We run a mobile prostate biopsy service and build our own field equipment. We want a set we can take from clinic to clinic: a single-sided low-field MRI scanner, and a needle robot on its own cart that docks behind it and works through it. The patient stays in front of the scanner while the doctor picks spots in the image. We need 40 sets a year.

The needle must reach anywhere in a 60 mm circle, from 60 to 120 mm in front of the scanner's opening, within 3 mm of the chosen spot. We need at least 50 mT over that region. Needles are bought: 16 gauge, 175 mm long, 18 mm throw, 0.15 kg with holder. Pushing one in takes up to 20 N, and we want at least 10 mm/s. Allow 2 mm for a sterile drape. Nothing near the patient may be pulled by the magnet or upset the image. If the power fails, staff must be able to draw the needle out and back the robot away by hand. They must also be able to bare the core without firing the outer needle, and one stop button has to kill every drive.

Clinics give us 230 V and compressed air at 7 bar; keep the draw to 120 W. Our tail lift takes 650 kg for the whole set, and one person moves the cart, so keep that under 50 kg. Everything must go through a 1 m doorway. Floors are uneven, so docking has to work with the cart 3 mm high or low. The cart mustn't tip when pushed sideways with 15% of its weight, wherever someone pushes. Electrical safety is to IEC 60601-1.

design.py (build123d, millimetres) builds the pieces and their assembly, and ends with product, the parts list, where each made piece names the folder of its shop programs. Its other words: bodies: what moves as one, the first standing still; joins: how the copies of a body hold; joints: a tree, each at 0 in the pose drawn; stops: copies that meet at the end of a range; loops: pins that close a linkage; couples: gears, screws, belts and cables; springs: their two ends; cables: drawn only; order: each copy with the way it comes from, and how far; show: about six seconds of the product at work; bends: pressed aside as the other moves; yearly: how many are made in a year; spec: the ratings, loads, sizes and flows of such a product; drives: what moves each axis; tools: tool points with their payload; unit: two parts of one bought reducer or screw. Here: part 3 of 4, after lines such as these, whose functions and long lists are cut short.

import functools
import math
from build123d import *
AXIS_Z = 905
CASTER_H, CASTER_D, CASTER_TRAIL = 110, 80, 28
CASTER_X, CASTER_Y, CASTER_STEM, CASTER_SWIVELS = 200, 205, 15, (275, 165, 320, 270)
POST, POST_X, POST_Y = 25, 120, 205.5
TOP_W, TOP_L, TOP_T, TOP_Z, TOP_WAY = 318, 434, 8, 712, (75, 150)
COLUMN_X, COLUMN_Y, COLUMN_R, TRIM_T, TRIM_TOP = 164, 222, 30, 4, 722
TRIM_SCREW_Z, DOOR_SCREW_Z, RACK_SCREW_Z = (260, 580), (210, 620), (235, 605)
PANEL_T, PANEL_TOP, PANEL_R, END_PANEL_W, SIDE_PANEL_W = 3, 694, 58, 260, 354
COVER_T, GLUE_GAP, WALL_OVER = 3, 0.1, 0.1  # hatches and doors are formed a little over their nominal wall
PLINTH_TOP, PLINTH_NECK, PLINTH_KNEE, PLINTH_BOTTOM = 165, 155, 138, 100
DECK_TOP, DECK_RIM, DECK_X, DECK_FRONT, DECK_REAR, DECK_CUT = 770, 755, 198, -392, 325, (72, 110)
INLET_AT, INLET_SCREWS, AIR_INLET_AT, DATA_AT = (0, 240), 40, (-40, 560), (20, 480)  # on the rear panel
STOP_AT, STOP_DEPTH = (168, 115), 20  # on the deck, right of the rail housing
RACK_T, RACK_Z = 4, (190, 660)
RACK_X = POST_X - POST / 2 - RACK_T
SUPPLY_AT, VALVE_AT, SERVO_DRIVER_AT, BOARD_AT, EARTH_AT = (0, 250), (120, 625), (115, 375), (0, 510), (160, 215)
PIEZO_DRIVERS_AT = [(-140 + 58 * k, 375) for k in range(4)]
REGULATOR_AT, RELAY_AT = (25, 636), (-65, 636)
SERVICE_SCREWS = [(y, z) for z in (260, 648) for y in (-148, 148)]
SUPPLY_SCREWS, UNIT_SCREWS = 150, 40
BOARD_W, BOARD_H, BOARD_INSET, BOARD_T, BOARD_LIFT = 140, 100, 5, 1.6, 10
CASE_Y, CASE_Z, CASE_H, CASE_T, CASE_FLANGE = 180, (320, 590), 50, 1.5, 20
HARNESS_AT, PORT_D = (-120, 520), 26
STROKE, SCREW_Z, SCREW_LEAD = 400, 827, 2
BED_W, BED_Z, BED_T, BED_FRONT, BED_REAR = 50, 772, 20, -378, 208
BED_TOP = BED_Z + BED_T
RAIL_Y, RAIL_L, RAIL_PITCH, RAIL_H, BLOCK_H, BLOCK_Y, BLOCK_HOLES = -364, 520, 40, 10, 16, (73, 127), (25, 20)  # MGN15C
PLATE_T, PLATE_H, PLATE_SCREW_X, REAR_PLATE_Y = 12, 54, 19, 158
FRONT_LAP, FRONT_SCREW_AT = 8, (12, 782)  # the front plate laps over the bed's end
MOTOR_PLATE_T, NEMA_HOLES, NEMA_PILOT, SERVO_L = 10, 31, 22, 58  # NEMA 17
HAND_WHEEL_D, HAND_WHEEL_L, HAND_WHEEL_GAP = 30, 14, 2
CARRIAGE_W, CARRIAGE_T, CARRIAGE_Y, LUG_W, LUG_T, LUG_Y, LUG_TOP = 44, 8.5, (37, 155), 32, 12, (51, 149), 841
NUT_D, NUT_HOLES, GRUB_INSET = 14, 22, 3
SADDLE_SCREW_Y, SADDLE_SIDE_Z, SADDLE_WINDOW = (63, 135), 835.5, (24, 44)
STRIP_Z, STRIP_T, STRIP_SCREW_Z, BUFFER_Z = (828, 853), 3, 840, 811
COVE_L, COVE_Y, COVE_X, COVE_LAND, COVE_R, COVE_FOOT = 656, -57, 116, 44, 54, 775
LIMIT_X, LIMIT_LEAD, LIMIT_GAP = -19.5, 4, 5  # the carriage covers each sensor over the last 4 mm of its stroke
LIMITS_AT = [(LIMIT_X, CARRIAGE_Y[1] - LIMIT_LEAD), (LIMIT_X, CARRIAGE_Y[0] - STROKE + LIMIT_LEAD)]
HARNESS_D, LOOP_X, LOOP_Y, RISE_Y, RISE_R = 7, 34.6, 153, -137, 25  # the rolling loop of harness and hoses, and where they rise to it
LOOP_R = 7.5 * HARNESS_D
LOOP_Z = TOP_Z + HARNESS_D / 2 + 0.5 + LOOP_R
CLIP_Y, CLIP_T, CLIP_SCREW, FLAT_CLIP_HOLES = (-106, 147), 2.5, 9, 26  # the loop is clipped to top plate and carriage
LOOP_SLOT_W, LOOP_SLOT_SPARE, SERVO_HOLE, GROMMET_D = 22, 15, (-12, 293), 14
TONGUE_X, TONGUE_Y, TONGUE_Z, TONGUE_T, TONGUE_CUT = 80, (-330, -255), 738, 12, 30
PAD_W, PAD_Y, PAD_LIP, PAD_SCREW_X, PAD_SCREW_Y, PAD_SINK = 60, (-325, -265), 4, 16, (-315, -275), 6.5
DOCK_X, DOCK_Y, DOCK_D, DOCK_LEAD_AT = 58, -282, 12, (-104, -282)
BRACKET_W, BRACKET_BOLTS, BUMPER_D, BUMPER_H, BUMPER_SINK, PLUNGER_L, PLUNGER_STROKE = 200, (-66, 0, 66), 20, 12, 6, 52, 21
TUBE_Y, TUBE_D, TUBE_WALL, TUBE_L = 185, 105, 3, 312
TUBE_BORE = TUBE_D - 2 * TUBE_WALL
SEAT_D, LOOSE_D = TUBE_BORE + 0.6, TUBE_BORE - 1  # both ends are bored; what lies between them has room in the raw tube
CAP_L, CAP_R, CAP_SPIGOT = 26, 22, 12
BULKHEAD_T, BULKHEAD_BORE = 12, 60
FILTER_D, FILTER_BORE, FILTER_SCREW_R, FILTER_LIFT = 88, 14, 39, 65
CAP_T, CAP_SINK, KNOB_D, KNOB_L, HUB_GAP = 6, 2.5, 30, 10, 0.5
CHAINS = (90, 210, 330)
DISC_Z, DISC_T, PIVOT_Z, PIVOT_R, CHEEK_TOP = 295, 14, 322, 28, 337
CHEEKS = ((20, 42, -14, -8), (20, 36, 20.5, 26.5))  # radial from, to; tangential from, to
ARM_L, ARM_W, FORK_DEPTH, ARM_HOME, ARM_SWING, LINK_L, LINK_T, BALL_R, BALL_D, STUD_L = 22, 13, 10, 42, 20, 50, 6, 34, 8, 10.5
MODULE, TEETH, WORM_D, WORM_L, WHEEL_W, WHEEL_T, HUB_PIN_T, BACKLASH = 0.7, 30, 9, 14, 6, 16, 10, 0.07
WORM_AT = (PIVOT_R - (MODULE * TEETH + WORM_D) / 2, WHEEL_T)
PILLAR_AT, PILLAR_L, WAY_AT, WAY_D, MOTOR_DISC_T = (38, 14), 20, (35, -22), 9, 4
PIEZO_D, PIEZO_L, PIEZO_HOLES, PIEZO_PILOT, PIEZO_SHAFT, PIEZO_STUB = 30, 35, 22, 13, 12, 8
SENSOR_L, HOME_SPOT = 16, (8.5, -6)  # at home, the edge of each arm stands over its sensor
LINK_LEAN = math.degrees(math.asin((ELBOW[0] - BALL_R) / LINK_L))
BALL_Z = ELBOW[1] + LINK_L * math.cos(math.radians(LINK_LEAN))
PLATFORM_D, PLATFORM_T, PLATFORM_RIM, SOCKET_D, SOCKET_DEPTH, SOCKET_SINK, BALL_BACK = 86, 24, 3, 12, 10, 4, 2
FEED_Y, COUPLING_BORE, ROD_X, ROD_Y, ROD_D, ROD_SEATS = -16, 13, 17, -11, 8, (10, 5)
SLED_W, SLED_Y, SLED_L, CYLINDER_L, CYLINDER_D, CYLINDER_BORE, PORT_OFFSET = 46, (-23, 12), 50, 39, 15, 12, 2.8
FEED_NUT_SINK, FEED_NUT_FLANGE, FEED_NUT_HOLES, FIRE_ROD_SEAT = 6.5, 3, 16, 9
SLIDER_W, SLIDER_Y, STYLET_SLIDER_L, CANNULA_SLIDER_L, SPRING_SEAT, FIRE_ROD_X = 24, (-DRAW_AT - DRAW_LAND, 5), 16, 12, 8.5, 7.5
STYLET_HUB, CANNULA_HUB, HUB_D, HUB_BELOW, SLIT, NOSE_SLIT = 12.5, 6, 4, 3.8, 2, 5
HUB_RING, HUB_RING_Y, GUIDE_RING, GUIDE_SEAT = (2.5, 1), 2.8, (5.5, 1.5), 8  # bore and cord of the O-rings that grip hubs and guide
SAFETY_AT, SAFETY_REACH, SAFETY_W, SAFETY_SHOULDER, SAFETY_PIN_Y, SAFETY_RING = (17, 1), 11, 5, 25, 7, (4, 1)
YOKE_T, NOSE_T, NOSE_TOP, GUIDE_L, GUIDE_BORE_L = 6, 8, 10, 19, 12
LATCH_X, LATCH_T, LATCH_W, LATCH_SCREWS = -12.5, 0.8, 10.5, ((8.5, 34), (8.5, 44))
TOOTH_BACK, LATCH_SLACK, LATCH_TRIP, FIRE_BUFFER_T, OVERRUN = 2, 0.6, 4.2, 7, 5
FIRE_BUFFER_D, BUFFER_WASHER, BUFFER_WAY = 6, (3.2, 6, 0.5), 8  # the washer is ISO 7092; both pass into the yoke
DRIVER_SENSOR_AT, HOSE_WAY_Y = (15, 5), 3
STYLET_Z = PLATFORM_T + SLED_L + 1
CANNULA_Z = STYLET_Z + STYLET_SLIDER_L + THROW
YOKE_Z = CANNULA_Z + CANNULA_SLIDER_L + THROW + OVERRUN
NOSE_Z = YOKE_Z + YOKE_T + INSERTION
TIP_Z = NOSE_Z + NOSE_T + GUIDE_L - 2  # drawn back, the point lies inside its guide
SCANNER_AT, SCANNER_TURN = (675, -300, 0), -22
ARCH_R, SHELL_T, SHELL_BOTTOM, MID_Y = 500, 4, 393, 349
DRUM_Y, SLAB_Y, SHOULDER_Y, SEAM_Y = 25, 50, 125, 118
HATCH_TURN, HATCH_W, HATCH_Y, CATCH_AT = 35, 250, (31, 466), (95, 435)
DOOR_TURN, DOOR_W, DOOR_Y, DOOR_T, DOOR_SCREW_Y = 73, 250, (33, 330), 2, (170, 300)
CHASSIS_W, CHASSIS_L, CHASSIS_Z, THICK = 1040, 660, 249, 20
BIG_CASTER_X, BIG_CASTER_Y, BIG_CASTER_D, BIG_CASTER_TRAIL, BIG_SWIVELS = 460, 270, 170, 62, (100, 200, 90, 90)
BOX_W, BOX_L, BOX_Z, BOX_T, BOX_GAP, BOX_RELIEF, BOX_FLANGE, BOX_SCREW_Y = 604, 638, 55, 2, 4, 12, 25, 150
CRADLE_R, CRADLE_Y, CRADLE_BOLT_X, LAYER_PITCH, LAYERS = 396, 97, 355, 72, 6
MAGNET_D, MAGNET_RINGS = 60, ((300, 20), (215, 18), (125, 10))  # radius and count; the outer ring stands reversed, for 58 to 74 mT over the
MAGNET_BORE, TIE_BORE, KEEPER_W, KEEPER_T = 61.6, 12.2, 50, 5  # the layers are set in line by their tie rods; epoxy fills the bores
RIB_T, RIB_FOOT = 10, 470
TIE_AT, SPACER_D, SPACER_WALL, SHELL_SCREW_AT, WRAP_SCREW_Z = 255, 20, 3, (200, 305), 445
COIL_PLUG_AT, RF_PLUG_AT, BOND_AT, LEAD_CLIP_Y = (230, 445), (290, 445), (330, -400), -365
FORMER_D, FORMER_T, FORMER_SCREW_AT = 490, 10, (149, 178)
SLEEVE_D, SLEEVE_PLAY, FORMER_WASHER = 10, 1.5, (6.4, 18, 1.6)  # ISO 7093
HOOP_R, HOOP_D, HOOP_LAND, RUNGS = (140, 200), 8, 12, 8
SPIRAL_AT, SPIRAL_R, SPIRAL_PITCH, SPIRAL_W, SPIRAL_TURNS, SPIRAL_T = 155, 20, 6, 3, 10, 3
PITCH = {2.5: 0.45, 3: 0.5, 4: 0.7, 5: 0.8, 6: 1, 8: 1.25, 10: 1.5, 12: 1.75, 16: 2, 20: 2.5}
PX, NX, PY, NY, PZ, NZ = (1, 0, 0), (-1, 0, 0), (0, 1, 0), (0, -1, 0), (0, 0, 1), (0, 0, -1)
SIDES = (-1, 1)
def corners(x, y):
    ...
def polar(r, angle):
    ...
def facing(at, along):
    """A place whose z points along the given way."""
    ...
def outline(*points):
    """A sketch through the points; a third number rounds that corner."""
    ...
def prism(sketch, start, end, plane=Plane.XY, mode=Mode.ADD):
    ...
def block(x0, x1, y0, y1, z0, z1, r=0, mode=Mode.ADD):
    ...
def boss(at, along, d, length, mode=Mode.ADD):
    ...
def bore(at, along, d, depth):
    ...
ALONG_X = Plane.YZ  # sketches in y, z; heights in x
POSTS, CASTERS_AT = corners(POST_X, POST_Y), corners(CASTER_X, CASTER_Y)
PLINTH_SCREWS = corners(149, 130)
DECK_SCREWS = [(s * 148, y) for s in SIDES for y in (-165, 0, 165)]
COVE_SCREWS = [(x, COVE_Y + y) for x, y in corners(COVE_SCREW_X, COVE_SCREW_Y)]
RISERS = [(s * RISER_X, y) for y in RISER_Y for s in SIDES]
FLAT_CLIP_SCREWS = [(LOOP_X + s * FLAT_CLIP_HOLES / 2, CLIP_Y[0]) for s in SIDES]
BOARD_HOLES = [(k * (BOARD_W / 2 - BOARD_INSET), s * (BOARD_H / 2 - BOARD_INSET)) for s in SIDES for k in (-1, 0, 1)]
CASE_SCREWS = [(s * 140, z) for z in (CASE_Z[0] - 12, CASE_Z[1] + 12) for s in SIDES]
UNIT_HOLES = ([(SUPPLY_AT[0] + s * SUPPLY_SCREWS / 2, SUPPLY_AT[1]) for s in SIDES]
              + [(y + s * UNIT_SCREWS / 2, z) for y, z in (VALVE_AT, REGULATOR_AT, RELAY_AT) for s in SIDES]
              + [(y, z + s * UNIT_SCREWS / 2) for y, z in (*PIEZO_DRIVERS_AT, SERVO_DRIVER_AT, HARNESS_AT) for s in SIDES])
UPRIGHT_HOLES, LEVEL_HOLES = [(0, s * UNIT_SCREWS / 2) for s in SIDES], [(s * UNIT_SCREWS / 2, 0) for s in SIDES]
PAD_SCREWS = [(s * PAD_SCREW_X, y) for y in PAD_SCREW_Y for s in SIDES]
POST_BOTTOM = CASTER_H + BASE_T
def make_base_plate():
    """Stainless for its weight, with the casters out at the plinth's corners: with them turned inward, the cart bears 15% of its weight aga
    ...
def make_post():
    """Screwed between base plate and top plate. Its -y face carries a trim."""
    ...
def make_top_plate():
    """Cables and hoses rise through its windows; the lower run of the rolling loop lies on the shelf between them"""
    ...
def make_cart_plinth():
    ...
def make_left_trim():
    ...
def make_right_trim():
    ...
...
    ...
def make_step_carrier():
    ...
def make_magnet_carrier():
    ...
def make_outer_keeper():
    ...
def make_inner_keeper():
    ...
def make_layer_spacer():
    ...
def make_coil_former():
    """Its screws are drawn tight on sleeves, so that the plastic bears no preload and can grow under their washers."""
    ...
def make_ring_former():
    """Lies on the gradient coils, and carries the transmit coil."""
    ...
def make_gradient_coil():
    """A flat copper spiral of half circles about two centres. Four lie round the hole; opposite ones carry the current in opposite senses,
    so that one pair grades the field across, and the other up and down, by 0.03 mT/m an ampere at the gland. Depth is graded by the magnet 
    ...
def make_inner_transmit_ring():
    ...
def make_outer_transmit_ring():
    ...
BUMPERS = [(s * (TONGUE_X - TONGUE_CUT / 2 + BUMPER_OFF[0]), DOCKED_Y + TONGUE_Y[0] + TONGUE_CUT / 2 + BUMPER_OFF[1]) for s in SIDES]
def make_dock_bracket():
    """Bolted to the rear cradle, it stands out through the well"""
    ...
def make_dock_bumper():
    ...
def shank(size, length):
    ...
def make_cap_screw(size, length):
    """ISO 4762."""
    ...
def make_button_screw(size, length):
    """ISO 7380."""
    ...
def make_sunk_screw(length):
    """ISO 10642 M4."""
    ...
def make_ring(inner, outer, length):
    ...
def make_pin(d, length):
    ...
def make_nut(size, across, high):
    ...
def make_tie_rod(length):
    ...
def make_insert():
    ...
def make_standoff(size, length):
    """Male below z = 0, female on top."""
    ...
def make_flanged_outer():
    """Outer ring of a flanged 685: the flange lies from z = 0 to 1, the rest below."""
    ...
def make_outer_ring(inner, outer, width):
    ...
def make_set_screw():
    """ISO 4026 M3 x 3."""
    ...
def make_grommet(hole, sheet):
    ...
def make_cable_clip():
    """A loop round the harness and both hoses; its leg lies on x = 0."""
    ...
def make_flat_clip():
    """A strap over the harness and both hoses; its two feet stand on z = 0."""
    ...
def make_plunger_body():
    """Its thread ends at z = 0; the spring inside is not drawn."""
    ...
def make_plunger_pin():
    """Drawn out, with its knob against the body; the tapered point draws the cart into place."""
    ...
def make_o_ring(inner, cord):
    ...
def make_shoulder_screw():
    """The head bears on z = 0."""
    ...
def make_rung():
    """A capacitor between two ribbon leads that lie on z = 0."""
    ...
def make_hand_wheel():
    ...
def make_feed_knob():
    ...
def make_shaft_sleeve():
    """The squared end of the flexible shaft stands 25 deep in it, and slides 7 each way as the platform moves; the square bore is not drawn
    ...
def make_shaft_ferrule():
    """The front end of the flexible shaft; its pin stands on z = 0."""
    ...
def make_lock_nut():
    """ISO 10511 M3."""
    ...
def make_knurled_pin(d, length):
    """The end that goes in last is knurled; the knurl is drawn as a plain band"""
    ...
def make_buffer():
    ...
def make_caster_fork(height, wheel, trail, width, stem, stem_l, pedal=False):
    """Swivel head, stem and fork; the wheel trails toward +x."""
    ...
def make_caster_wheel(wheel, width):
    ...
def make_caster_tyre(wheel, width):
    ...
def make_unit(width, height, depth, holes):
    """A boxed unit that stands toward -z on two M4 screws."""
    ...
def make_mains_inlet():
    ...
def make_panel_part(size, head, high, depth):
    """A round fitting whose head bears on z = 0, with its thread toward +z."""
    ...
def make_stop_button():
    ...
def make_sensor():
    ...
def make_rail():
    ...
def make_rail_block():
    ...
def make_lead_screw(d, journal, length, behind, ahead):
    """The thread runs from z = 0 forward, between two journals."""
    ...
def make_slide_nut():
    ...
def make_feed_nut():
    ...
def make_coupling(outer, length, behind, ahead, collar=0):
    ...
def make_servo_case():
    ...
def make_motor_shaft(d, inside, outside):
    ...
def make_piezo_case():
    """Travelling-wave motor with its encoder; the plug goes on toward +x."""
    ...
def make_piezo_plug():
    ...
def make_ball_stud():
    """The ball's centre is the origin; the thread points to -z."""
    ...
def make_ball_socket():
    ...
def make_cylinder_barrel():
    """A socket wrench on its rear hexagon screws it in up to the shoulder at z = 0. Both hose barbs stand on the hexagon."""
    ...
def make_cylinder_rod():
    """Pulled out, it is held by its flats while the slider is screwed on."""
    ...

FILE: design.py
def needle(d, length):
    """A bevelled needle along z, on a hub that stands across it, with a groove for an O-ring and a head to lift it by."""
    boss((0, 0, 0), PZ, d, length)
    prism(outline((-1, length + 0.3), (1, length - 4.3), (1, length + 1)), -1, 1, ALONG_X, Mode.SUBTRACT)
    boss((0, 0.5 - HUB_BELOW, 0), PY, HUB_D, SLIDER_Y[1] + HUB_BELOW - 0.5)
    with Locations(facing((0, HUB_RING_Y, 0), PY)):
        Cylinder(HUB_D / 2, 1.4, mode=Mode.SUBTRACT)
        Cylinder(HUB_RING[0] / 2, 1.4)
    boss((0, SLIDER_Y[1], 0), PY, 5, 6)
    boss((0, SLIDER_Y[1] + 6, 0), PY, 9, 3)


def make_stylet():
    length = TIP_Z - STYLET_Z - STYLET_HUB
    with BuildPart() as part:
        needle(1.2, length)
        block(-1, 1, 0, 1, length - 22, length - 6, mode=Mode.SUBTRACT)  # the notch that takes the core
    return part.part


def make_cannula():
    with BuildPart() as part:
        needle(1.6, TIP_Z - 2 - CANNULA_Z - CANNULA_HUB)
        bore((0, 0, -5), PZ, 1.27, TIP_Z)
    return part.part


def make_catch():
    with BuildPart() as part:
        with BuildSketch():
            SlotOverall(38, 20)
        extrude(amount=13)
        fillet(part.edges().group_by(Axis.Z)[-1], 6)
        shank(4, 8)
    return part.part


# ---------------------------------------------------------------- places
def forward(y, z):
    """A place on the cart's middle plane whose z points the way of the needle."""
    return Pos(0, y, z) * Rot(90, 0, 0)


def point(place, *at):
    return [round(v, 3) for v in (place * Pos(*(at or (0, 0, 0)))).position]


def way(place, along=PZ):
    return [round(v, 6) for v in (place * Pos(along)).position - place.position]


def outward(r, angle, z):
    return facing((*polar(r, angle), z), (*polar(1, angle), 0))


CART, FLIP = Location(), Rot(180, 0, 0)
HALVES = [CART, Rot(0, 0, 180)]
RACK = Pos(RACK_X, 0, 0) * Plane.YZ.location
BOARD = RACK * Pos(*BOARD_AT, -BOARD_LIFT) * Rot(0, 180, 0)
REAR = forward(COLUMN_Y + PANEL_T, 0)
CASTERS = [Pos(x, y, 0) * Rot(0, 0, a) for (x, y), a in zip(CASTERS_AT, CASTER_SWIVELS)]
STOP = Pos(*STOP_AT, DECK_TOP) * FLIP
TUBE = forward(TUBE_Y, AXIS_Z)
BULKHEADS = [TUBE * Pos(0, (LOOSE_D - TUBE_BORE) / 2, z - BULKHEAD_T / 2) for z in BULKHEADS_Z]
FILTER = TUBE * Pos(0, 0, MOTOR_DISC_Z - FILTER_LIFT - BOARD_T)
KNOB = TUBE * Pos(0, 0, -CAP_L - HUB_GAP) * Rot(0, 0, -90)
SHAFT_SLEEVE = TUBE * Pos(0, 0, CAP_T - CAP_L + PIEZO_L + HUB_GAP) * Rot(0, 0, -90)
CHAIN = [TUBE * Rot(0, 0, a) for a in CHAINS]
WORMS = [c * Pos(*WORM_AT, PIVOT_Z) for c in CHAIN]
PIVOTS = [c * Plane((PIVOT_R, 0, PIVOT_Z), x_dir=PZ, z_dir=PY).location for c in CHAIN]
ARMS = [p * Rot(0, 0, ARM_HOME) for p in PIVOTS]
LINKS = [a * Pos(ARM_L, 0, 0) * Rot(0, 0, -ARM_HOME - LINK_LEAN) for a in ARMS]

STUDS = [k * Pos(LINK_L, 0, 0) * Rot(0, 90, 0) for k in LINKS]
DRIVER = TUBE * Pos(0, 0, BALL_Z + BALL_BACK)
SLED = DRIVER * Pos(0, 0, PLATFORM_T)
LATCH = SLED * Pos(LATCH_X - LATCH_T, 0, 0) * Plane.YZ.location
PIEZOS = [c * Pos(*WORM_AT, MOTOR_DISC_Z) * Rot(0, 0, PIEZO_TURN) for c in CHAIN] + [TUBE * Pos(0, 0, CAP_T - CAP_L) * Rot(0, 180, 0)]
FEED = DRIVER * Pos(0, FEED_Y, 0) * Rot(0, 0, -90)
FLANGED = [p for w, s in zip(WORMS, PIVOTS) for p in (w * Pos(0, 0, DISC_Z + DISC_T - PIVOT_Z), w * Pos(0, 0, DISC_Z - PIVOT_Z) * FLIP,
                                                      s * Pos(0, 0, CHEEKS[0][3]), s * Pos(0, 0, CHEEKS[1][2]) * FLIP)]
SLIDE_BEARINGS = [forward(BED_FRONT + PLATE_T, SCREW_Z), forward(REAR_PLATE_Y + 6, SCREW_Z)]
FEED_BEARING = DRIVER * Pos(0, FEED_Y, PLATFORM_T - 4)
HUBS = [DRIVER * Pos(0, 0, z) for z in (STYLET_Z + STYLET_HUB, CANNULA_Z + CANNULA_HUB)]
FIRE_BUFFERS = [DRIVER * Pos(x, y, CANNULA_Z + CANNULA_SLIDER_L) for x, y in DRAW_SCREWS]
SAFETY = DRIVER * Pos(*SAFETY_AT, YOKE_Z)
SERVO = forward(BED_REAR, SCREW_Z)
COUPLINGS = [(SERVO * Pos(0, 0, 12) * Rot(0, 0, 90), 22, (5, 6)),  # place, length and bores
             *[(c * Pos(*WORM_AT, DISC_Z - 18) * Rot(0, 0, 90), 16, (4, 5)) for c in CHAIN], (FEED * Pos(0, 0, 2), 16, (4, 4))]
GRUBS = [place * facing((d / 2 + 3, 0, z), PX) for place, length, bores in COUPLINGS for d, z in zip(bores, (GRUB_INSET, length - GRUB_INSET))]
HAND_WHEEL = SERVO * Pos(0, 0, -SERVO_L - HAND_WHEEL_GAP - HAND_WHEEL_L) * Rot(0, 0, 90)
GRUBS.append(HAND_WHEEL * facing((5.5, 0, HAND_WHEEL_L / 2), PX))
GRUBS += [place * facing((5, 0, GRUB_INSET), PX) for place in (KNOB * FLIP, SHAFT_SLEEVE)]
SENSORS = [Pos(x, y, CARRIAGE_Z - LIMIT_GAP) for x, y in LIMITS_AT] + [a * Pos(*HOME_SPOT, CHEEKS[0][3]) for a in ARMS] + [DRIVER * Pos(*DRIVER_SENSOR_AT, PLATFORM_T - 4)]
SENSOR_NUTS = [Pos(x, y, BED_TOP) for x, y in LIMITS_AT] + [a * Pos(*HOME_SPOT, CHEEKS[0][2]) * FLIP for a in ARMS] + [DRIVER * Pos(*DRIVER_SENSOR_AT, PLATFORM_T / 2) * FLIP]
DOCK_SENSOR = facing((-TONGUE_X, DOCK_Y, TONGUE_Z + TONGUE_T / 2), PX)
SENSORS.append(DOCK_SENSOR * Pos(0, 0, SENSOR_L - 4))
SENSOR_NUTS.append(DOCK_SENSOR * FLIP)
CLIPS = [Pos(CARRIAGE_W / 2, CLIP_Y[1], LOOP_Z + LOOP_R) * FLIP]
FEED_NUT = SLED * Pos(0, FEED_Y, FEED_NUT_SINK)
SCANNER = Pos(SCANNER_AT) * Rot(0, 0, SCANNER_TURN)
FRONT = SCANNER * forward(0, AXIS_Z)
BACK = SCANNER * Pos(0, 2 * MID_Y, 0) * Rot(0, 0, 180) * forward(0, AXIS_Z)
PLINTHS = [SCANNER * Pos(0, MID_Y, 0) * half for half in HALVES]
LAYER = [FRONT * Pos(0, 0, -y - THICK) for y in LAYERS_Y]
FORMER = FRONT * Pos(0, 0, -LAYERS_Y[1])
TRANSMIT = FORMER * Pos(0, 0, 2 * FORMER_T + SPIRAL_T + HOOP_D / 2)
KEEPERS = [layer * Pos(0, 0, THICK) for layer in (LAYER[0], LAYER[2])]
LEAD_CLIP = KEEPERS[1] * Pos(0, LEAD_CLIP_Y, 0) * Rot(0, -90, 0)
CLIPS.append(LEAD_CLIP)
EARTHS = [RACK * Pos(*EARTH_AT, 0) * FLIP, LAYER[-1] * Pos(*BOND_AT, THICK)]
COIL_PLUGS = [BACK * Pos(-x, z - AXIS_Z, -SLAB_Y) * FLIP for x, z in (COIL_PLUG_AT, RF_PLUG_AT)]
PLUNGERS = [SCANNER * Pos(s * DOCK_X, DOCKED_Y + DOCK_Y, BRACKET_Z + THICK) for s in SIDES]
BIG = [SCANNER * Pos(x, y, 0) * Rot(0, 0, a) for (x, y), a in zip(BIG_CASTERS, BIG_SWIVELS)]
MAGNET_L = [LAYERS_Y[-1] - y - 1 for y in LAYERS_Y[:3]]
TIE_L = LAYERS_Y[-1] + THICK - CRADLE_Y + 30
SHELL_POST_L = (CRADLE_Y - DRUM_Y - SHELL_T, 2 * MID_Y - DRUM_Y - SHELL_T - LAYERS_Y[-1] - THICK)
SKIRT_POST_L, SERVICE_POST_L = SHELL_BOTTOM - SHELL_T - CHASSIS_TOP, COLUMN_X - RACK_X - RACK_T

if __name__ == "__main__":
    cap, button = functools.cache(make_cap_screw), functools.cache(make_button_screw)
    standoff, ring, pin = functools.cache(make_standoff), functools.cache(make_ring), functools.cache(make_pin)

    def put(piece, places):
        return [place * piece for place in places]

    def on_rack(places, z):
        return [RACK * Pos(*at, z) for at in places]

    def hub(casters, trail, wheel):
        return [c * Pos(trail, 0, wheel / 2) * Rot(90, 0, 0) for c in casters]

    assembly = Compound(children=[
        Pos(0, 0, CASTER_H) * make_base_plate(),  # Base plate-1
        *put(make_post(), [Pos(x, y, POST_BOTTOM) * Rot(0, 0, 180 * (y > 0)) for x, y in POSTS]),  # Post
        *put(cap(10, 30), [Pos(x, y, CASTER_H) * FLIP for x, y in POSTS]),  # Post bolt
        *put(make_caster_fork(CASTER_H, CASTER_D, CASTER_TRAIL, 26, 10, CASTER_STEM, pedal=True), CASTERS),  # Cart caster fork
        *put(make_caster_wheel(CASTER_D, 26), hub(CASTERS, CASTER_TRAIL, CASTER_D)),  # Cart caster wheel
        *put(make_caster_tyre(CASTER_D, 26), hub(CASTERS, CASTER_TRAIL, CASTER_D)),  # Cart caster tyre
        *put(standoff(4, 42), [Pos(x, y, POST_BOTTOM) for x, y in PLINTH_SCREWS]),  # Plinth standoff
        CART * make_cart_plinth(),  # Cart plinth-1
        *put(button(4, 10), [Pos(x, y, PLINTH_TOP) for x, y in PLINTH_SCREWS]),  # Plinth screw
        RACK * make_rack_plate(),  # Rack plate-1
        *put(button(4, 10), [p * FLIP for p in on_rack([(s * POST_Y, z) for z in RACK_SCREW_Z for s in SIDES], 0)]),  # Rack screw
        RACK * Pos(*SUPPLY_AT, 0) * make_unit(199, 99, 38, [(s * SUPPLY_SCREWS / 2, 0) for s in SIDES]),  # Power supply-1
        RACK * Pos(*VALVE_AT, 0) * make_unit(70, 28, 18, LEVEL_HOLES),  # Air valve-1
        RACK * Pos(*REGULATOR_AT, 0) * make_unit(60, 40, 32, LEVEL_HOLES),  # Air regulator-1
        RACK * Pos(*RELAY_AT, 0) * make_unit(90, 44, 23, LEVEL_HOLES),  # Safety relay-1
        *put(make_unit(50, 70, 22, UPRIGHT_HOLES), on_rack(PIEZO_DRIVERS_AT, 0)),  # Piezo driver
        RACK * Pos(*SERVO_DRIVER_AT, 0) * make_unit(80, 70, 28, UPRIGHT_HOLES),  # Servo driver-1
        RACK * Pos(*HARNESS_AT, 0) * make_unit(40, 70, 25, UPRIGHT_HOLES),  # Line filter-1
        *put(button(4, 8), on_rack(UNIT_HOLES, RACK_T)),  # Unit screw, thread lock
        *put(standoff(3, BOARD_LIFT), [BOARD * Pos(x, y, -BOARD_LIFT) for x, y in BOARD_HOLES]),  # Board standoff
        BOARD * make_controller_board(),  # Controller board-1
        *put(button(3, 6), [BOARD * Pos(x, y, BOARD_T) for x, y in BOARD_HOLES] + [FILTER * Pos(x, y, 0) * FLIP for x, y in FILTER_HOLES]),  # Board screw
        *put(ring(4.3, 9, 1), EARTHS),  # Earth lug
        *put(ring(4.3, 8, 0.5), [p * Pos(0, 0, 1) for p in EARTHS]),  # Earth lock washer
        *put(button(4, 6), [p * Pos(0, 0, 1.5) for p in EARTHS]),  # Earth screw
        RACK * make_shield_case(),  # Shield case-1
        RACK * Pos(*HARNESS_AT, -CASE_H) * FLIP * make_grommet(PORT_D, CASE_T),  # Case grommet-1
        *put(button(4, 6), [p * FLIP for p in on_rack(CASE_SCREWS, -CASE_T)]),  # Case screw
        Pos(0, 0, TOP_Z - TOP_T) * make_top_plate(),  # Top plate-1
        *put(cap(8, 20), [Pos(x, y, TOP_Z) for x, y in POSTS]),  # Post screw
        *put(make_left_trim(), HALVES),  # Left trim
        *put(make_right_trim(), HALVES),  # Right trim
        *put(make_sunk_screw(12), [facing((x, math.copysign(COLUMN_Y, y), z), (0, y, 0)) for x, y in POSTS for z in TRIM_SCREW_Z]),  # Trim screw
        HALVES[1] * Pos(COLUMN_X, 0, 0) * Plane.YZ.location * make_side_panel(),  # Side panel-1
        *put(standoff(4, SERVICE_POST_L), on_rack(SERVICE_SCREWS, RACK_T)),  # Service standoff
        Pos(COLUMN_X, 0, 0) * Plane.YZ.location * make_service_panel(),  # Service panel-1
        *put(button(4, 10), on_rack(SERVICE_SCREWS, RACK_T + SERVICE_POST_L + PANEL_T)),  # Service screw
        forward(-COLUMN_Y, 0) * make_front_panel(),  # Front panel-1
        REAR * make_rear_panel(),  # Rear panel-1
        *put(button(4, 16), [REAR * Pos(s * POST_X, z, 0) * FLIP for z in DOOR_SCREW_Z for s in SIDES]),  # Panel screw
        REAR * Pos(*INLET_AT, 0) * make_mains_inlet(),  # Mains inlet-1
        *put(button(3, 12), [REAR * Pos(*INLET_AT, -4) * Pos(s * INLET_SCREWS / 2, 0, 0) * FLIP for s in SIDES]),  # Inlet screw
        *put(make_lock_nut(), [REAR * Pos(*INLET_AT, PANEL_T) * Pos(s * INLET_SCREWS / 2, 0, 0) for s in SIDES]),  # Inlet nut
        REAR * Pos(*AIR_INLET_AT, 0) * make_panel_part(12, 16, 12, 20),  # Air inlet-1
        REAR * Pos(*DATA_AT, 0) * make_panel_part(16, 20, 10, 20),  # Data socket-1
        STOP * make_stop_button(),  # Stop button-1
        *put(make_nut(12, 16, 4), [REAR * Pos(*AIR_INLET_AT, PANEL_T)]),  # Air inlet nut
        *put(make_nut(16, 20, 4), [REAR * Pos(*DATA_AT, PANEL_T)]),  # Data socket nut
        *put(make_nut(22, 27, 5), [STOP * Pos(0, 0, COVER_T)]),  # Stop button nut
        *put(standoff(4, 55), [Pos(x, y, TOP_Z) for x, y in DECK_SCREWS]),  # Deck standoff
        *put(standoff(4, 60), [Pos(x, y, TOP_Z) for x, y in COVE_SCREWS]),  # Cover standoff
        CART * make_deck_tray(),  # Deck tray-1
        CART * make_deck(),  # Deck-1
        *put(button(4, 10), [Pos(x, y, DECK_TOP) for x, y in DECK_SCREWS]),  # Deck screw
        Pos(*SERVO_HOLE, DECK_TOP) * make_grommet(GROMMET_D, COVER_T),  # Deck grommet-1
        *put(make_rail_cover(), [Pos(0, COVE_Y, 0) * half for half in HALVES]),  # Rail cover
        *put(button(4, 10), [Pos(x, y, COVE_FOOT) for x, y in COVE_SCREWS]),  # Cover screw
        *put(make_riser(), [Pos(x, y, TOP_Z) for x, y in RISERS]),  # Riser
        Pos(0, 0, BED_Z) * make_bed(),  # Bed-1
        *put(cap(6, 80), [Pos(x, y, BED_TOP - 7) for x, y in RISERS]),  # Bed screw
        Pos(0, 0, TONGUE_Z) * make_dock_tongue(),  # Dock tongue-1
        *put(cap(6, 40), [Pos(x, y, TONGUE_Z + PAD_SINK) * FLIP for x, y in PAD_SCREWS]),  # Tongue screw
        Pos(0, 0, BED_TOP) * make_rail(),  # Rail-1
        *put(make_rail_block(), [Pos(0, y, BED_TOP) for y in BLOCK_Y]),  # Rail block
        *put(cap(3, 12), [Pos(0, y, BED_TOP + RAIL_H - 4.5) for y in RAIL_SCREWS]),  # Rail screw
        Pos(0, 0, CARRIAGE_Z) * make_carriage(),  # Carriage-1
        *put(cap(3, 12), [Pos(x, y, CARRIAGE_Z + CARRIAGE_T) for x, y in BLOCK_SCREWS]),  # Block screw
        Rot(0, 0, 180) * forward(-BED_FRONT, BED_TOP) * make_front_plate(),  # Front plate-1
        *put(button(4, 16), [forward(BED_FRONT, FRONT_SCREW_AT[1]) * Pos(s * FRONT_SCREW_AT[0], 0, 0) for s in SIDES]),  # Front plate screw
        forward(REAR_PLATE_Y + PLATE_T, BED_TOP) * make_end_plate(),  # End plate-1
        forward(BED_REAR, BED_TOP) * make_servo_plate(),  # Servo plate-1
        *put(cap(4, 20), [Pos(s * PLATE_SCREW_X, y, BED_Z + 7) * FLIP for y in PLATES_Y[1:] for s in SIDES]),  # Plate screw
        *put(make_buffer(), [forward(BED_FRONT + PLATE_T, BUFFER_Z), forward(REAR_PLATE_Y, BUFFER_Z) * FLIP]),  # Buffer
        *put(make_outer_ring(10.8, 19, 6), SLIDE_BEARINGS),  # Slide bearing outer
        *put(ring(6, 10.2, 6), SLIDE_BEARINGS),  # Slide bearing inner
        forward(REAR_PLATE_Y, SCREW_Z) * make_lead_screw(10, 5.98, REAR_PLATE_Y - BED_FRONT - PLATE_T - 0.2, 28, 10),  # Slide screw-1
        forward(LUG_Y[0] - LUG_T / 2, SCREW_Z) * make_slide_nut(),  # Slide nut-1
        *put(cap(3, 10), [forward(LUG_Y[0] - LUG_T / 2, SCREW_Z) * Pos(s * NUT_HOLES / 2, 0, 4) for s in SIDES]),  # Nut screw
        COUPLINGS[0][0] * make_coupling(18, 22, 5, 6),  # Slide coupling-1
        *put(make_set_screw(), GRUBS),  # Coupling screw
        SERVO * make_servo_case(),  # Servo motor-1
        SERVO * make_motor_shaft(5, SERVO_L + HAND_WHEEL_GAP + HAND_WHEEL_L, 20),  # Servo shaft-1
        HAND_WHEEL * make_hand_wheel(),  # Hand wheel-1
        *put(cap(3, 14), [SERVO * Pos(x, y, MOTOR_PLATE_T) for x, y in corners(NEMA_HOLES / 2, NEMA_HOLES / 2)]),  # Servo screw
        *put(make_slot_strip(), [Pos(x, 0, 0) * Plane.YZ.location for x in (-BED_W / 2 - STRIP_T, BED_W / 2)]),  # Slot strip
        *put(button(3, 8), [facing((s * (BED_W / 2 + STRIP_T), y, STRIP_SCREW_Z), (s, 0, 0)) for s in SIDES for y in PLATES_Y[:2]]),  # Strip screw
        *put(make_sensor(), SENSORS),  # Optical sensor
        *put(make_nut(4, 7, 2), SENSOR_NUTS),  # Sensor nut
        *put(make_cable_clip(), CLIPS),  # Cable clip
        Pos(LOOP_X, CLIP_Y[0], TOP_Z) * make_flat_clip(),  # Flat cable clip-1
        *put(button(3, 8), [c * facing((CLIP_T, 0, CLIP_SCREW), PX) for c in CLIPS] + [Pos(x, y, TOP_Z + CLIP_T) for x, y in FLAT_CLIP_SCREWS]),  # Clip screw
        Pos(0, 0, LUG_TOP) * make_saddle(),  # Saddle-1
        *put(button(3, 12), [facing((s * CARRIAGE_W / 2, y, SADDLE_SIDE_Z), (s, 0, 0)) for s in SIDES for y in LUG_Y]),  # Saddle screw
        *put(cap(5, 25), [Pos(0, y, LUG_TOP) * FLIP for y in SADDLE_SCREW_Y]),  # Bulkhead screw
        TUBE * make_cartridge(),  # Cartridge-1
        TUBE * make_rear_cap(),  # Rear cap-1
        KNOB * FLIP * make_feed_knob(),  # Feed knob-1
        SHAFT_SLEEVE * make_shaft_sleeve(),  # Shaft sleeve-1
        *put(button(3, 10), [TUBE * outward(TUBE_D / 2, a, z) for z in TUBE_SCREW_Z for a in CHAINS]),  # Cartridge screw
        *put(make_bulkhead(), BULKHEADS),  # Bulkhead
        *put(standoff(3, FILTER_LIFT), [TUBE * Pos(x, y, MOTOR_DISC_Z) * FLIP for x, y in FILTER_HOLES]),  # Filter standoff
        FILTER * make_filter_board(),  # Filter board-1
        TUBE * Pos(0, 0, DISC_Z) * make_manipulator_base(),  # Manipulator base-1
        *put(standoff(4, PILLAR_L), [c * Pos(*PILLAR_AT, DISC_Z) * FLIP for c in CHAIN]),  # Motor pillar
        TUBE * Pos(0, 0, MOTOR_DISC_Z) * make_motor_disc(),  # Motor disc-1
        *put(button(4, 10), [c * Pos(*PILLAR_AT, MOTOR_DISC_Z) * FLIP for c in CHAIN]),  # Pillar screw
        *put(make_piezo_case(), PIEZOS),  # Piezo motor
        *put(make_motor_shaft(4, PIEZO_L + PIEZO_STUB, PIEZO_SHAFT), PIEZOS),  # Piezo shaft
        *put(make_piezo_plug(), PIEZOS),  # Piezo plug
        *put(cap(2.5, 8), [c * Pos(x, y, MOTOR_DISC_Z + MOTOR_DISC_T) for c in CHAIN for x, y in PIEZO_SCREWS]),  # Arm motor screw
        *put(make_flanged_outer(), FLANGED),  # Ceramic bearing outer
        *put(ring(5, 6.9, 5), [p * Pos(0, 0, -4) for p in FLANGED]),  # Ceramic bearing inner
        *put(make_worm(), WORMS),  # Worm
        *put(make_coupling(12, 16, 4, 5, 1), [place for place, *_ in COUPLINGS[1:4]]),  # Worm coupling
        *put(make_arm_shaft(), ARMS),  # Arm shaft
        *put(make_arm(), ARMS),  # Arm
        *put(make_worm_wheel(), ARMS),  # Worm wheel
        *put(pin(2, 12), [a * facing((0, -6, t), PY) for a in ARMS for t in (0, HUB_PIN_T)]),  # Hub pin
        *put(make_link(), LINKS),  # Link
        *put(make_knurled_pin(4, 14), [k * Pos(0, 0, -7) for k in LINKS]),  # Elbow pin
        *put(make_ball_stud(), STUDS),  # Ball stud
        *put(make_ball_socket(), [DRIVER * Pos(x, y, -BALL_BACK) for x, y in SOCKETS]),  # Ball socket
        *put(cap(3, 16), [DRIVER * Pos(x, y, PLATFORM_T - SOCKET_SINK) for x, y in SOCKETS]),  # Socket screw
        DRIVER * make_platform(),  # Platform-1
        *put(cap(2.5, 8), [PIEZOS[3] * Pos(0, s * PIEZO_HOLES / 2, CAP_T - CAP_SINK) for s in SIDES]),  # Feed motor screw
        COUPLINGS[4][0] * make_shaft_ferrule(),  # Shaft ferrule-1
        COUPLINGS[4][0] * make_coupling(12, 16, 4, 4),  # Feed coupling-1
        FEED_BEARING * make_outer_ring(5.9, 9, 4),  # Feed bearing outer-1
        FEED_BEARING * ring(4, 5.6, 4),  # Feed bearing inner-1
        DRIVER * Pos(0, FEED_Y, NOSE_Z) * make_outer_ring(4.04, 6, NOSE_T),  # Feed bush-1
        SLED * Pos(0, FEED_Y, 0) * make_lead_screw(6, 3.98, NOSE_Z - PLATFORM_T - 1, 11.5, NOSE_T),  # Feed screw-1
        FEED_NUT * make_feed_nut(),  # Feed nut-1
        *put(cap(2.5, 8), [FEED_NUT * Pos(s * FEED_NUT_HOLES / 2, 0, -FEED_NUT_FLANGE) * FLIP for s in SIDES]),  # Feed nut screw
        *put(pin(ROD_D, NOSE_Z - PLATFORM_T + sum(ROD_SEATS) - 1), [SLED * Pos(x, y, -ROD_SEATS[0]) for x, y in RODS]),  # Slide rod
        SLED * make_driver_keel(),  # Driver keel-1
        *put(cap(3, 30), [DRIVER * Pos(x, y, 0) * FLIP for x, y in KEEL_SCREWS]),  # Keel screw
        DRIVER * Pos(0, 0, NOSE_Z) * make_nose_plate(),  # Nose plate-1
        *put(cap(3, 14), [DRIVER * Pos(x, y, NOSE_Z + NOSE_T) for x, y in NOSE_SCREWS]),  # Nose screw
        DRIVER * Pos(0, 0, NOSE_Z) * make_needle_guide(),  # Needle guide-1
        DRIVER * Pos(0, 0, NOSE_Z + NOSE_T / 2) * make_o_ring(*GUIDE_RING),  # Guide grip ring-1
        SLED * make_driver_sled(),  # Driver sled-1
        SLED * Pos(0, 0, CYLINDER_L) * make_cylinder_barrel(),  # Air cylinder-1
        SLED * Pos(0, 0, CYLINDER_L) * make_cylinder_rod(),  # Piston rod-1
        *put(pin(3, YOKE_Z + YOKE_T - PLATFORM_T - SLED_L + FIRE_ROD_SEAT), [SLED * Pos(s * FIRE_ROD_X, 0, SLED_L - FIRE_ROD_SEAT) for s in SIDES]),  # Firing rod
        DRIVER * Pos(0, 0, STYLET_Z) * make_stylet_slider(),  # Stylet slider-1
        DRIVER * Pos(0, 0, CANNULA_Z) * make_cannula_slider(),  # Cannula slider-1
        *put(make_firing_spring(), [DRIVER * Pos(s * FIRE_ROD_X, 0, CANNULA_Z + SPRING_SEAT - SPRING_L) for s in SIDES]),  # Firing spring
        *put(ring(3.1, FIRE_BUFFER_D, FIRE_BUFFER_T), FIRE_BUFFERS),  # Firing buffer
        *put(ring(*BUFFER_WASHER), [p * Pos(0, 0, FIRE_BUFFER_T) for p in FIRE_BUFFERS]),  # Buffer washer
        *put(cap(3, 45), [p * Pos(0, 0, FIRE_BUFFER_T + BUFFER_WASHER[2]) for p in FIRE_BUFFERS]),  # Draw screw, thread lock
        DRIVER * Pos(0, 0, YOKE_Z) * make_firing_yoke(),  # Firing yoke-1
        SAFETY * Rot(0, 180, 0) * make_safety_catch(),  # Safety catch-1

        SAFETY * Pos(0, 0, 0.4 * SAFETY_RING[1] - SAFETY_SHOULDER) * make_o_ring(*SAFETY_RING),  # Catch friction ring-1
        SAFETY * Pos(0, 0, -SAFETY_SHOULDER) * FLIP * make_shoulder_screw(),  # Catch screw-1
        DRIVER * Pos(*SAFETY_PIN_AT, YOKE_Z + YOKE_T - 12) * pin(2, 12),  # Catch stop pin-1
        LATCH * make_latch(),  # Latch-1
        *put(button(2.5, 6), [LATCH * Pos(y, z, 0) * FLIP for y, z in LATCH_SCREWS]),  # Latch screw
        HUBS[0] * make_stylet(),  # Stylet-1
        HUBS[1] * make_cannula(),  # Cannula-1
        *put(make_o_ring(*HUB_RING), [h * facing((0, HUB_RING_Y, 0), PY) for h in HUBS]),  # Hub grip ring
        SCANNER * Pos(0, 0, CHASSIS_Z) * make_chassis(),  # Chassis-1
        *put(make_caster_fork(CHASSIS_Z, BIG_CASTER_D, BIG_CASTER_TRAIL, 50, 16, THICK), BIG),  # Scanner caster fork
        *put(make_caster_wheel(BIG_CASTER_D, 50), hub(BIG, BIG_CASTER_TRAIL, BIG_CASTER_D)),  # Scanner caster wheel
        *put(make_caster_tyre(BIG_CASTER_D, 50), hub(BIG, BIG_CASTER_TRAIL, BIG_CASTER_D)),  # Scanner caster tyre
        PLINTHS[0] * Pos(0, 0, BOX_Z) * make_under_box(),  # Under box-1
        *put(button(6, 12), [SCANNER * Pos(x, y, CHASSIS_Z - BOX_T) * FLIP for x, y in BOX_SCREWS]),  # Box screw
        *put(standoff(6, SKIRT_POST_L), [SCANNER * Pos(x, y, CHASSIS_TOP) for x, y in SKIRT_SCREWS]),  # Skirt standoff
        *put(make_plinth_end(), PLINTHS),  # Plinth end
        *put(make_plinth_side(), PLINTHS),  # Plinth side
        *put(button(6, 12), [SCANNER * Pos(x, y, SHELL_BOTTOM) for x, y in SKIRT_SCREWS]),  # Skirt screw
        LAYER[0] * make_front_cradle(),  # Front cradle-1
        LAYER[1] * make_step_carrier(),  # Step carrier-1
        *put(make_magnet_carrier(), LAYER[2:-1]),  # Magnet carrier
        LAYER[-1] * make_rear_cradle(),  # Rear cradle-1
        *put(make_layer_spacer(), [layer * Pos(x, y, THICK) for layer in LAYER[1:] for x, y in TIES]),  # Layer spacer
        *put(make_tie_rod(TIE_L), [LAYER[0] * Pos(x, y, THICK + 15) for x, y in TIES]),  # Tie rod
        *put(make_nut(12, 18, 10.8), [layer * Pos(x, y, 0) for layer in (LAYER[0] * Pos(0, 0, THICK), LAYER[-1] * FLIP) for x, y in TIES]),  # Tie nut
        *put(pin(MAGNET_D, MAGNET_L[0]), [LAYER[-1] * Pos(x, y, THICK) for x, y in MAGNETS[0]]),  # Outer magnet
        *put(pin(MAGNET_D, MAGNET_L[1]), [LAYER[-1] * Pos(x, y, THICK) for x, y in MAGNETS[1]]),  # Middle magnet
        *put(pin(MAGNET_D, MAGNET_L[2]), [LAYER[-1] * Pos(x, y, THICK) for x, y in MAGNETS[2]]),  # Inner magnet
        *put(cap(10, 40), [SCANNER * Pos(x, y, CHASSIS_Z) * FLIP for x, y in CRADLE_BOLTS]),  # Cradle bolt
        KEEPERS[0] * make_outer_keeper(),  # Outer keeper-1
        KEEPERS[1] * make_inner_keeper(),  # Inner keeper-1
        *put(button(6, 20), [place * Pos(x, y, KEEPER_T) for place, screws in zip(KEEPERS, KEEPER_SCREWS) for x, y in screws]),  # Keeper screw
        FORMER * make_coil_former(),  # Coil former-1
        *put(ring(6.3, SLEEVE_D, FORMER_T), [FORMER * Pos(x, y, 0) for x, y in FORMER_SCREWS]),  # Former sleeve
        *put(ring(*FORMER_WASHER), [FORMER * Pos(x, y, FORMER_T) for x, y in FORMER_SCREWS]),  # Former washer
        *put(button(6, 25), [FORMER * Pos(x, y, FORMER_T + FORMER_WASHER[2]) for x, y in FORMER_SCREWS]),  # Former screw
        *put(make_gradient_coil(), [FORMER * Rot(0, 0, 90 * k) * Pos(-SPIRAL_AT, 0, FORMER_T) for k in range(4)]),  # Gradient coil
        FORMER * Pos(0, 0, FORMER_T + SPIRAL_T) * make_ring_former(),  # Ring former-1
        TRANSMIT * make_inner_transmit_ring(),  # Inner transmit ring-1
        TRANSMIT * make_outer_transmit_ring(),  # Outer transmit ring-1
        *put(make_rung(), [TRANSMIT * Rot(0, 0, 360 * k / RUNGS) * Pos(0, 0, HOOP_D / 2) for k in range(RUNGS)]),  # Rung capacitor
        SCANNER * Pos(0, 0, BRACKET_Z) * make_dock_bracket(),  # Dock bracket-1
        *put(cap(10, 40), [LAYER[-1] * Pos(x, BRACKET_Z + THICK / 2 - AXIS_Z, THICK) for x in BRACKET_BOLTS]),  # Bracket bolt
        *put(make_dock_bumper(), [SCANNER * Pos(x, y, BRACKET_Z + THICK) for x, y in BUMPERS]),  # Dock bumper
        *put(cap(6, 20), [SCANNER * Pos(x, y, BRACKET_Z + THICK + BUMPER_H - BUMPER_SINK) for x, y in BUMPERS]),  # Bumper screw
        *put(make_plunger_body(), PLUNGERS),  # Docking plunger
        *put(make_plunger_pin(), PLUNGERS),  # Docking pin
        *put(make_nut(20, 30, 10), [p * Pos(0, 0, -THICK) * FLIP for p in PLUNGERS]),  # Plunger nut
        *put(standoff(6, SHELL_POST_L[0]), [LAYER[0] * Pos(x, y, THICK) for x, y in SHELL_SCREWS]),  # Front standoff
        *put(standoff(6, SHELL_POST_L[1]), [LAYER[-1] * Pos(x, y, 0) * FLIP for x, y in SHELL_SCREWS]),  # Rear standoff
        *put(standoff(6, ARCH_R - SHELL_T - CRADLE_R), [LAYER[-1] * facing((s * CRADLE_R, WRAP_SCREW_Z - AXIS_Z, THICK / 2), (s, 0, 0)) for s in SIDES]),  # Wrap standoff
        FRONT * make_wrap(),  # Wrap-1
        *put(make_wrap_rib(), [FRONT * Pos(0, 0, -y - RIB_T) for y in RIBS_Y]),  # Wrap rib
        FRONT * make_front_shell(),  # Front shell-1
        BACK * make_rear_shell(),  # Rear shell-1
        BACK * make_rear_well(),  # Rear well-1
        *put(button(6, 12), [side * Pos(x, y, -DRUM_Y) for side in (FRONT, BACK) for x, y in SHELL_SCREWS]),  # Shell screw
        *put(button(6, 12), [LAYER[-1] * facing((s * ARCH_R, WRAP_SCREW_Z - AXIS_Z, THICK / 2), (s, 0, 0)) for s in SIDES]),  # Wrap screw
        COIL_PLUGS[0] * make_panel_part(22, 28, 14, 25),  # Coil socket-1
        COIL_PLUGS[0] * Pos(0, 0, SHELL_T) * make_nut(22, 27, 5),  # Coil socket nut-1
        COIL_PLUGS[1] * make_panel_part(16, 20, 14, 25),  # Transmit socket-1
        COIL_PLUGS[1] * Pos(0, 0, SHELL_T) * make_nut(16, 20, 4),  # Transmit socket nut-1
        FRONT * make_dish(),  # Dish-1
        FRONT * make_dish_centre(),  # Dish centre-1
        FRONT * Pos(0, 0, -WELL_Y) * make_hole_liner(),  # Hole liner-1
        FRONT * make_blue_ring(),  # Blue ring-1
        FRONT * make_blue_arch(),  # Blue arch-1
        FRONT * make_left_band(),  # Left band-1
        FRONT * make_right_band(),  # Right band-1
        *put(make_insert(), [FRONT * outward(ARCH_R, a, -y) for a, y in CATCHES + DOOR_SCREWS]),  # Wrap insert
        *put(make_hatch(), [FRONT * Rot(0, 0, -s * HATCH_TURN) for s in SIDES]),  # Hatch
        *put(make_catch(), [FRONT * outward(ARCH_R + COVER_T + WALL_OVER, a, -y) for a, y in CATCHES]),  # Hatch catch
        *put(make_side_door(), [FRONT * Rot(0, 0, -s * DOOR_TURN) for s in SIDES]),  # Side door
        *put(button(4, 8), [FRONT * outward(ARCH_R + DOOR_T + WALL_OVER, a, -y) for a, y in DOOR_SCREWS]),  # Door screw
    ])


# ---------------------------------------------------------------- product
WHITE, BLUE, BLACK, CREAM, TAN = "#f1f1ee plastic", "#1668d0 paint", "black plastic", "#efece0 plastic", "#b9701c plastic"
ALU, SHEET_ALU, ACETAL = "aluminium 6061-T6", "aluminium 5052-H32", "acetal (POM)"


def made(material, finish, *names, **more):
    return {name: {"folder": name.lower().replace(" ", "_"), "material": material, "finish": finish, **more} for name in names}


def standard(size, *names, material="stainless steel 316", **more):
    return {name: {"bought": size, "material": material, **more} for name in names}


def unit(bought, finish, material, grams, *threads):
    return {"bought": bought, "finish": finish, "material": material, "grams": grams, **({"threads": list(threads)} if threads else {})}


def thread(male, d, start, end, pitch=None):
    return {"male": male, "d": d, "pitch": pitch or PITCH[d], "from": list(start), "to": list(end)}


def spacer(size, length):
    grams = round({3: 0.21, 4: 0.35, 6: 0.72}[size] * length, 1)
    return unit(f"hex standoff M{size} x {length}, male-female", "brass", "brass", grams,
                thread(True, size, (0, 0, 0), (0, 0, -2 * size)), thread(False, size, (0, 0, length), (0, 0, length - 2.5 * size)))


def boxed(bought, finish, grams, holes):
    return unit(bought, finish, "aluminium", grams, *[thread(False, 4, (x, y, 0), (x, y, -7)) for x, y in holes])


def panel_unit(name, bought, finish, material, grams, size, depth, nut):
    return {name: unit(bought, finish, material, grams, thread(True, size, (0, 0, 0), (0, 0, depth), 1)),
            f"{name} nut": unit(f"panel nut M{size} x 1", "brass", "brass", round(size ** 2 / 45), thread(False, size, (0, 0, 0), (0, 0, nut), 1))}


def coupling(outer, length, bores, finish, grams, kind="beam"):
    return unit(f"{kind} coupling {outer} x {length} with set screws, bores {bores[0]} and {bores[1]}", finish, "aluminium", grams,
                *[thread(False, 3, (outer / 2, 0, z), (d / 2, 0, z)) for d, z in zip(bores, (GRUB_INSET, length - GRUB_INSET))])


def n(name, *numbers):
    """Copies by number: n("Pin", 4) are the first four, n("Pin", 3, 4) the third and fourth."""
    first, last = numbers if len(numbers) > 1 else (1, *numbers)
    return [f"{name}-{k}" for k in range(first, last + 1)]


def one(*names):
    return [f"{name}-1" for name in names]


def step(copies, along=None, travel=30):
    copies = [copies] if isinstance(copies, str) else copies
    return {"put": copies, **({"from": list(along), "travel": travel} if along else {})}


def each(copies, ways, travel=30):
    return [step(copy, along, travel) for copy, along in zip(copies, ways)]


def group(name, steps, along, travel):
    return [{"group": name, "steps": steps}, step(f"@{name}", along, travel)]


def via(body, place, *points):
    return [(body, Vector(point(place, *p))) for p in points]


def cable(d, finish, *parts):
    stops = [stop for part in parts for stop in part]
    legs = [(b - a).normalized() for (_, a), (_, b) in zip(stops, stops[1:])]
    ways = [(a + b).normalized() for a, b in zip(legs[:1] + legs, legs + legs[-1:])]
    return {"d": d, "finish": finish, "through": [[body, [round(v, 2) for v in at], [round(v, 3) for v in along]] for (body, at), along in zip(stops, ways)]}


CART_CASTER, BIG_CASTER = "swivel caster 80 mm with brake pedal, non-magnetic, M10 stem, 70 kg", "swivel caster 170 mm with cowl and wheel lock, non-magnetic, M16 stem, 300 kg"
GUIDE = "profile rail MGN15 x 520 with two MGN15C blocks, stainless"
SERVO_MOTOR = "shielded servo motor NEMA 17, 24 V 50 W, 0.25 N m, 2000 rpm, double shaft, with 1000-line encoder and index"
SLIDE_SCREW, FEED_SCREW = "lead screw Tr10x2 with polymer flange nut, ends machined", "lead screw Tr6x3, anodised aluminium, with polymer flange nut, ends machined"
PIEZO = "non-magnetic ultrasonic motor, 30 across, 0.05 N m, 250 rpm, double shaft, with 500-line optical encoder and index"
CERAMIC, BALL_JOINT = "flanged ceramic ball bearing F685 5x11x5", "axial ball joint, ball 8, M3, non-magnetic"
CYLINDER, NEEDLE = "non-magnetic air cylinder, double acting, bore 12, stroke 18, 6 bar", "biopsy needle 16 G x 175, MR safe, stylet and cannula with O-rings on their hubs"
PLUNGER = "index plunger M20 with rest position, tapered pin 12, stroke 21, non-magnetic"
FLEX_SHAFT = "flexible shaft 2.5 x 350, phosphor bronze in a PTFE sheath 3.5, 0.2 N m both ways, one end with a ferrule 4, the other squared"

pieces = {
    **made(ALU, "aluminium", "Top plate", "Post", "Riser", "Carriage", "Dock tongue", "Chassis", "Front cradle", "Rear cradle", "Step carrier",
           "Magnet carrier", "Outer keeper", "Inner keeper", "Layer spacer", "Dock bracket"),
    **made(ALU, "black anodised", "Bed", "Front plate", "End plate", "Servo plate"),
    **made(ALU, "dark grey anodised", "Slot strip"),
    **made(SHEET_ALU, "aluminium", "Rack plate", "Shield case"),
    **made(SHEET_ALU, "#e9e9e6 paint", "Under box"),
    **made("ABS V0", WHITE, "Cart plinth", "Side panel", "Service panel", "Front panel", "Rear panel", "Deck", "Deck tray", "Rail cover", "Front shell", "Rear shell",
           "Rear well", "Wrap", "Wrap rib", "Dish", "Dish centre", "Hatch", "Side door", "Plinth end", "Plinth side"),
    **made("ABS V0", BLUE, "Left trim", "Right trim", "Blue ring", "Blue arch", "Left band", "Right band"),
    **made("PVC", "grey plastic", "Hole liner"),
    **made("PC", "clear white plastic", "Cartridge", "Nose plate"),
    **made("PC", WHITE, "Firing yoke"),
    **made(ACETAL, CREAM, "Platform", "Manipulator base", "Arm", "Link"),
    **made(ACETAL, WHITE, "Saddle", "Rear cap", "Bulkhead", "Motor disc", "Driver keel", "Needle guide", "Safety catch", "Dock bumper"),
    **made("acrylic", WHITE, "Coil former", "Ring former"),
    **made(ACETAL, BLACK, "Stylet slider", "Cannula slider"),
    **made("PPSU", TAN, "Driver sled"),
    **made("brass C360", "brass", "Arm shaft"),
    **made("phosphor bronze", "bronze", "Worm wheel"),
    **made("stainless steel 316", "stainless steel", "Base plate", "Worm"),
    **made("phosphor bronze", "bronze", "Latch", flexible=True),
    "Firing spring": unit(f"compression spring, wire {SPRING_WIRE}, {SPRING_D} across, {SPRING_FREE} long, {SPRING_COILS} working coils, non-magnetic cobalt-chromium-nickel alloy",
                          "stainless steel", "cobalt-chromium-nickel alloy", 1.1),
    **made("copper", "copper", "Gradient coil", "Inner transmit ring", "Outer transmit ring"),
    **made("FR4", "green plastic", "Controller board"),
    **made("FR4", "white plastic", "Filter board"),
    **standard("ISO7380 M4x10", "Plinth screw", "Rack screw", "Cover screw", "Pillar screw"),
    **standard("ISO7380 M4x10", "Deck screw", "Service screw", finish="white paint"),
    **standard("ISO7380 M4x8", "Unit screw, thread lock"),
    **standard("ISO7380 M4x6", "Earth screw", "Case screw"),
    **standard("ISO7380 M4x8", "Door screw", finish="white paint"),
    **standard("ISO7380 M4x16", "Panel screw", "Front plate screw"),
    **standard("ISO7380 M3x6", "Board screw"),
    **standard("ISO4026 M3x3", "Coupling screw"),
    **standard("ISO7380 M3x8", "Strip screw", "Clip screw"),
    **standard("ISO7380 M3x10", "Cartridge screw", material="titanium"),
    **standard("ISO7380 M3x12", "Saddle screw", "Inlet screw"),
    **standard("ISO7380 M2.5x6", "Latch screw", material="titanium"),
    **standard("ISO7380 M6x12", "Box screw"),
    **standard("ISO7380 M6x12", "Skirt screw", "Shell screw", "Wrap screw", material="PA6", finish=WHITE),
    **standard("ISO7380 M6x20", "Keeper screw"),
    **standard("ISO7380 M6x25", "Former screw"),  # A4, non-magnetic; 3 N m
    **standard("ISO10642 M4x12", "Trim screw"),
    **standard("ISO4762 M2.5x8", "Arm motor screw", "Feed motor screw", "Feed nut screw", material="titanium"),
    **standard("ISO4762 M3x10", "Nut screw"),
    **standard("ISO4762 M3x12", "Rail screw", "Block screw"),
    **standard("ISO4762 M3x14", "Servo screw", "Nose screw", material="titanium"),
    **standard("ISO4762 M3x16", "Socket screw", material="titanium"),
    **standard("ISO4762 M3x30", "Keel screw", material="titanium"),
    **standard("ISO4762 M3x45", "Draw screw, thread lock", material="titanium"),  # nylon patches; the pair is set alike within 0.1, to how far cocking draws the cannula past its catch
    **standard("ISO4762 M4x20", "Plate screw"),
    **standard("ISO4762 M5x25", "Bulkhead screw"),
    **standard("ISO4762 M6x20", "Bumper screw"),
    **standard("ISO4762 M6x40", "Tongue screw"),
    **standard("ISO4762 M6x80", "Bed screw"),
    **standard("ISO4762 M8x20", "Post screw"),
    **standard("ISO4762 M10x30", "Post bolt"),
    **standard("ISO4762 M10x40", "Cradle bolt", "Bracket bolt"),
    **standard(f"ROD M12x{TIE_L}", "Tie rod"),
    **standard("ISO4032 M12", "Tie nut"),
    **standard("ISO4035 M4", "Sensor nut", material="brass"),
    **standard("ISO4035 M20", "Plunger nut"),
    **standard("ISO10511 M3", "Inlet nut"),
    **standard("ISO2338 2x12", "Hub pin", "Catch stop pin", material="titanium"),
    **standard(f"ORING {SAFETY_RING[0]}x{SAFETY_RING[1]}", "Catch friction ring", material="silicone"),
    **standard(f"ORING {GUIDE_RING[0]}x{GUIDE_RING[1]}", "Guide grip ring", material="silicone"),
    **standard("INSERT M4x4", "Wrap insert", material="brass"),
    **standard("FOOT 10x3", "Buffer", material="rubber"),
    **standard("BEARING 626", "Slide bearing outer", "Slide bearing inner"),
    **standard("BEARING 684", "Feed bearing outer", "Feed bearing inner", material="zirconia ceramic"),
    "Plinth standoff": spacer(4, 42), "Deck standoff": spacer(4, 55), "Cover standoff": spacer(4, 60), "Motor pillar": spacer(4, PILLAR_L),
    "Service standoff": spacer(4, SERVICE_POST_L),
    "Board standoff": spacer(3, BOARD_LIFT), "Filter standoff": spacer(3, FILTER_LIFT), "Skirt standoff": spacer(6, SKIRT_POST_L),
    "Front standoff": spacer(6, SHELL_POST_L[0]), "Rear standoff": spacer(6, SHELL_POST_L[1]), "Wrap standoff": spacer(6, ARCH_R - SHELL_T - CRADLE_R),
    "Cart caster fork": unit(CART_CASTER, "dark grey plastic", "PA6-GF30", 190, thread(True, 10, (0, 0, CASTER_H), (0, 0, CASTER_H + CASTER_STEM))),
    "Cart caster wheel": unit(CART_CASTER, "dark grey plastic", "PA6", 70),
    "Cart caster tyre": unit(CART_CASTER, "#2c2c2c plastic", "PU", 45),
    "Scanner caster fork": unit(BIG_CASTER, "#dcdcd8 paint", "aluminium", 1900, thread(True, 16, (0, 0, CHASSIS_Z), (0, 0, CHASSIS_TOP))),
    "Scanner caster wheel": unit(BIG_CASTER, "#dcdcd4 plastic", "PA6", 650),
    "Scanner caster tyre": unit(BIG_CASTER, BLACK, "PU", 380),
    "Power supply": boxed("medical power supply 100-240 V to 24 V 200 W", "aluminium", 770, [(s * SUPPLY_SCREWS / 2, 0) for s in SIDES]),
    "Air valve": boxed("5/3 solenoid air valve, exhaust centre, two coils 24 V 1.5 W, with silencers, 3 mm push-in ports", "dark grey plastic", 90, LEVEL_HOLES),
    "Air regulator": boxed("air filter regulator set to 6 bar, with pressure switch", "dark grey plastic", 120, LEVEL_HOLES),
    "Safety relay": boxed("two-channel safety relay 24 V 2 W, two force-guided contacts 8 A and a monitor contact", "#e8c020 plastic", 150, LEVEL_HOLES),
    "Piezo driver": boxed("ultrasonic motor driver 24 V 0.4 A, encoder input, RS-485", "aluminium", 105, UPRIGHT_HOLES),
    "Servo driver": boxed("servo driver 24 V 4 A, supply limit set to 2 A, encoder input, RS-485", "black paint", 180, UPRIGHT_HOLES),
    "Line filter": boxed("feed-through low-pass filter block, 32 ways, 300 V, 500 kHz", "aluminium", 120, UPRIGHT_HOLES),
    "Earth lug": unit("ring terminal M4 for the earth wire", "brass", "brass", 0.4),
    "Earth lock washer": unit("toothed lock washer M4, DIN 6797", "bronze", "bronze", 0.1),
    "Deck grommet": unit(f"snap-in grommet for a {GROMMET_D} mm hole", "white plastic", "PA6", 0.4),
    "Case grommet": unit(f"snap-in grommet for a {PORT_D} mm hole", BLACK, "PA6", 0.7),
    "Cable clip": unit("screw-on cable clip for a bundle of 14 x 7", "white plastic", "PA6", 0.7),
    "Flat cable clip": unit("two-hole cable clip for a flat bundle of 14 x 7", "white plastic", "PA6", 0.8),
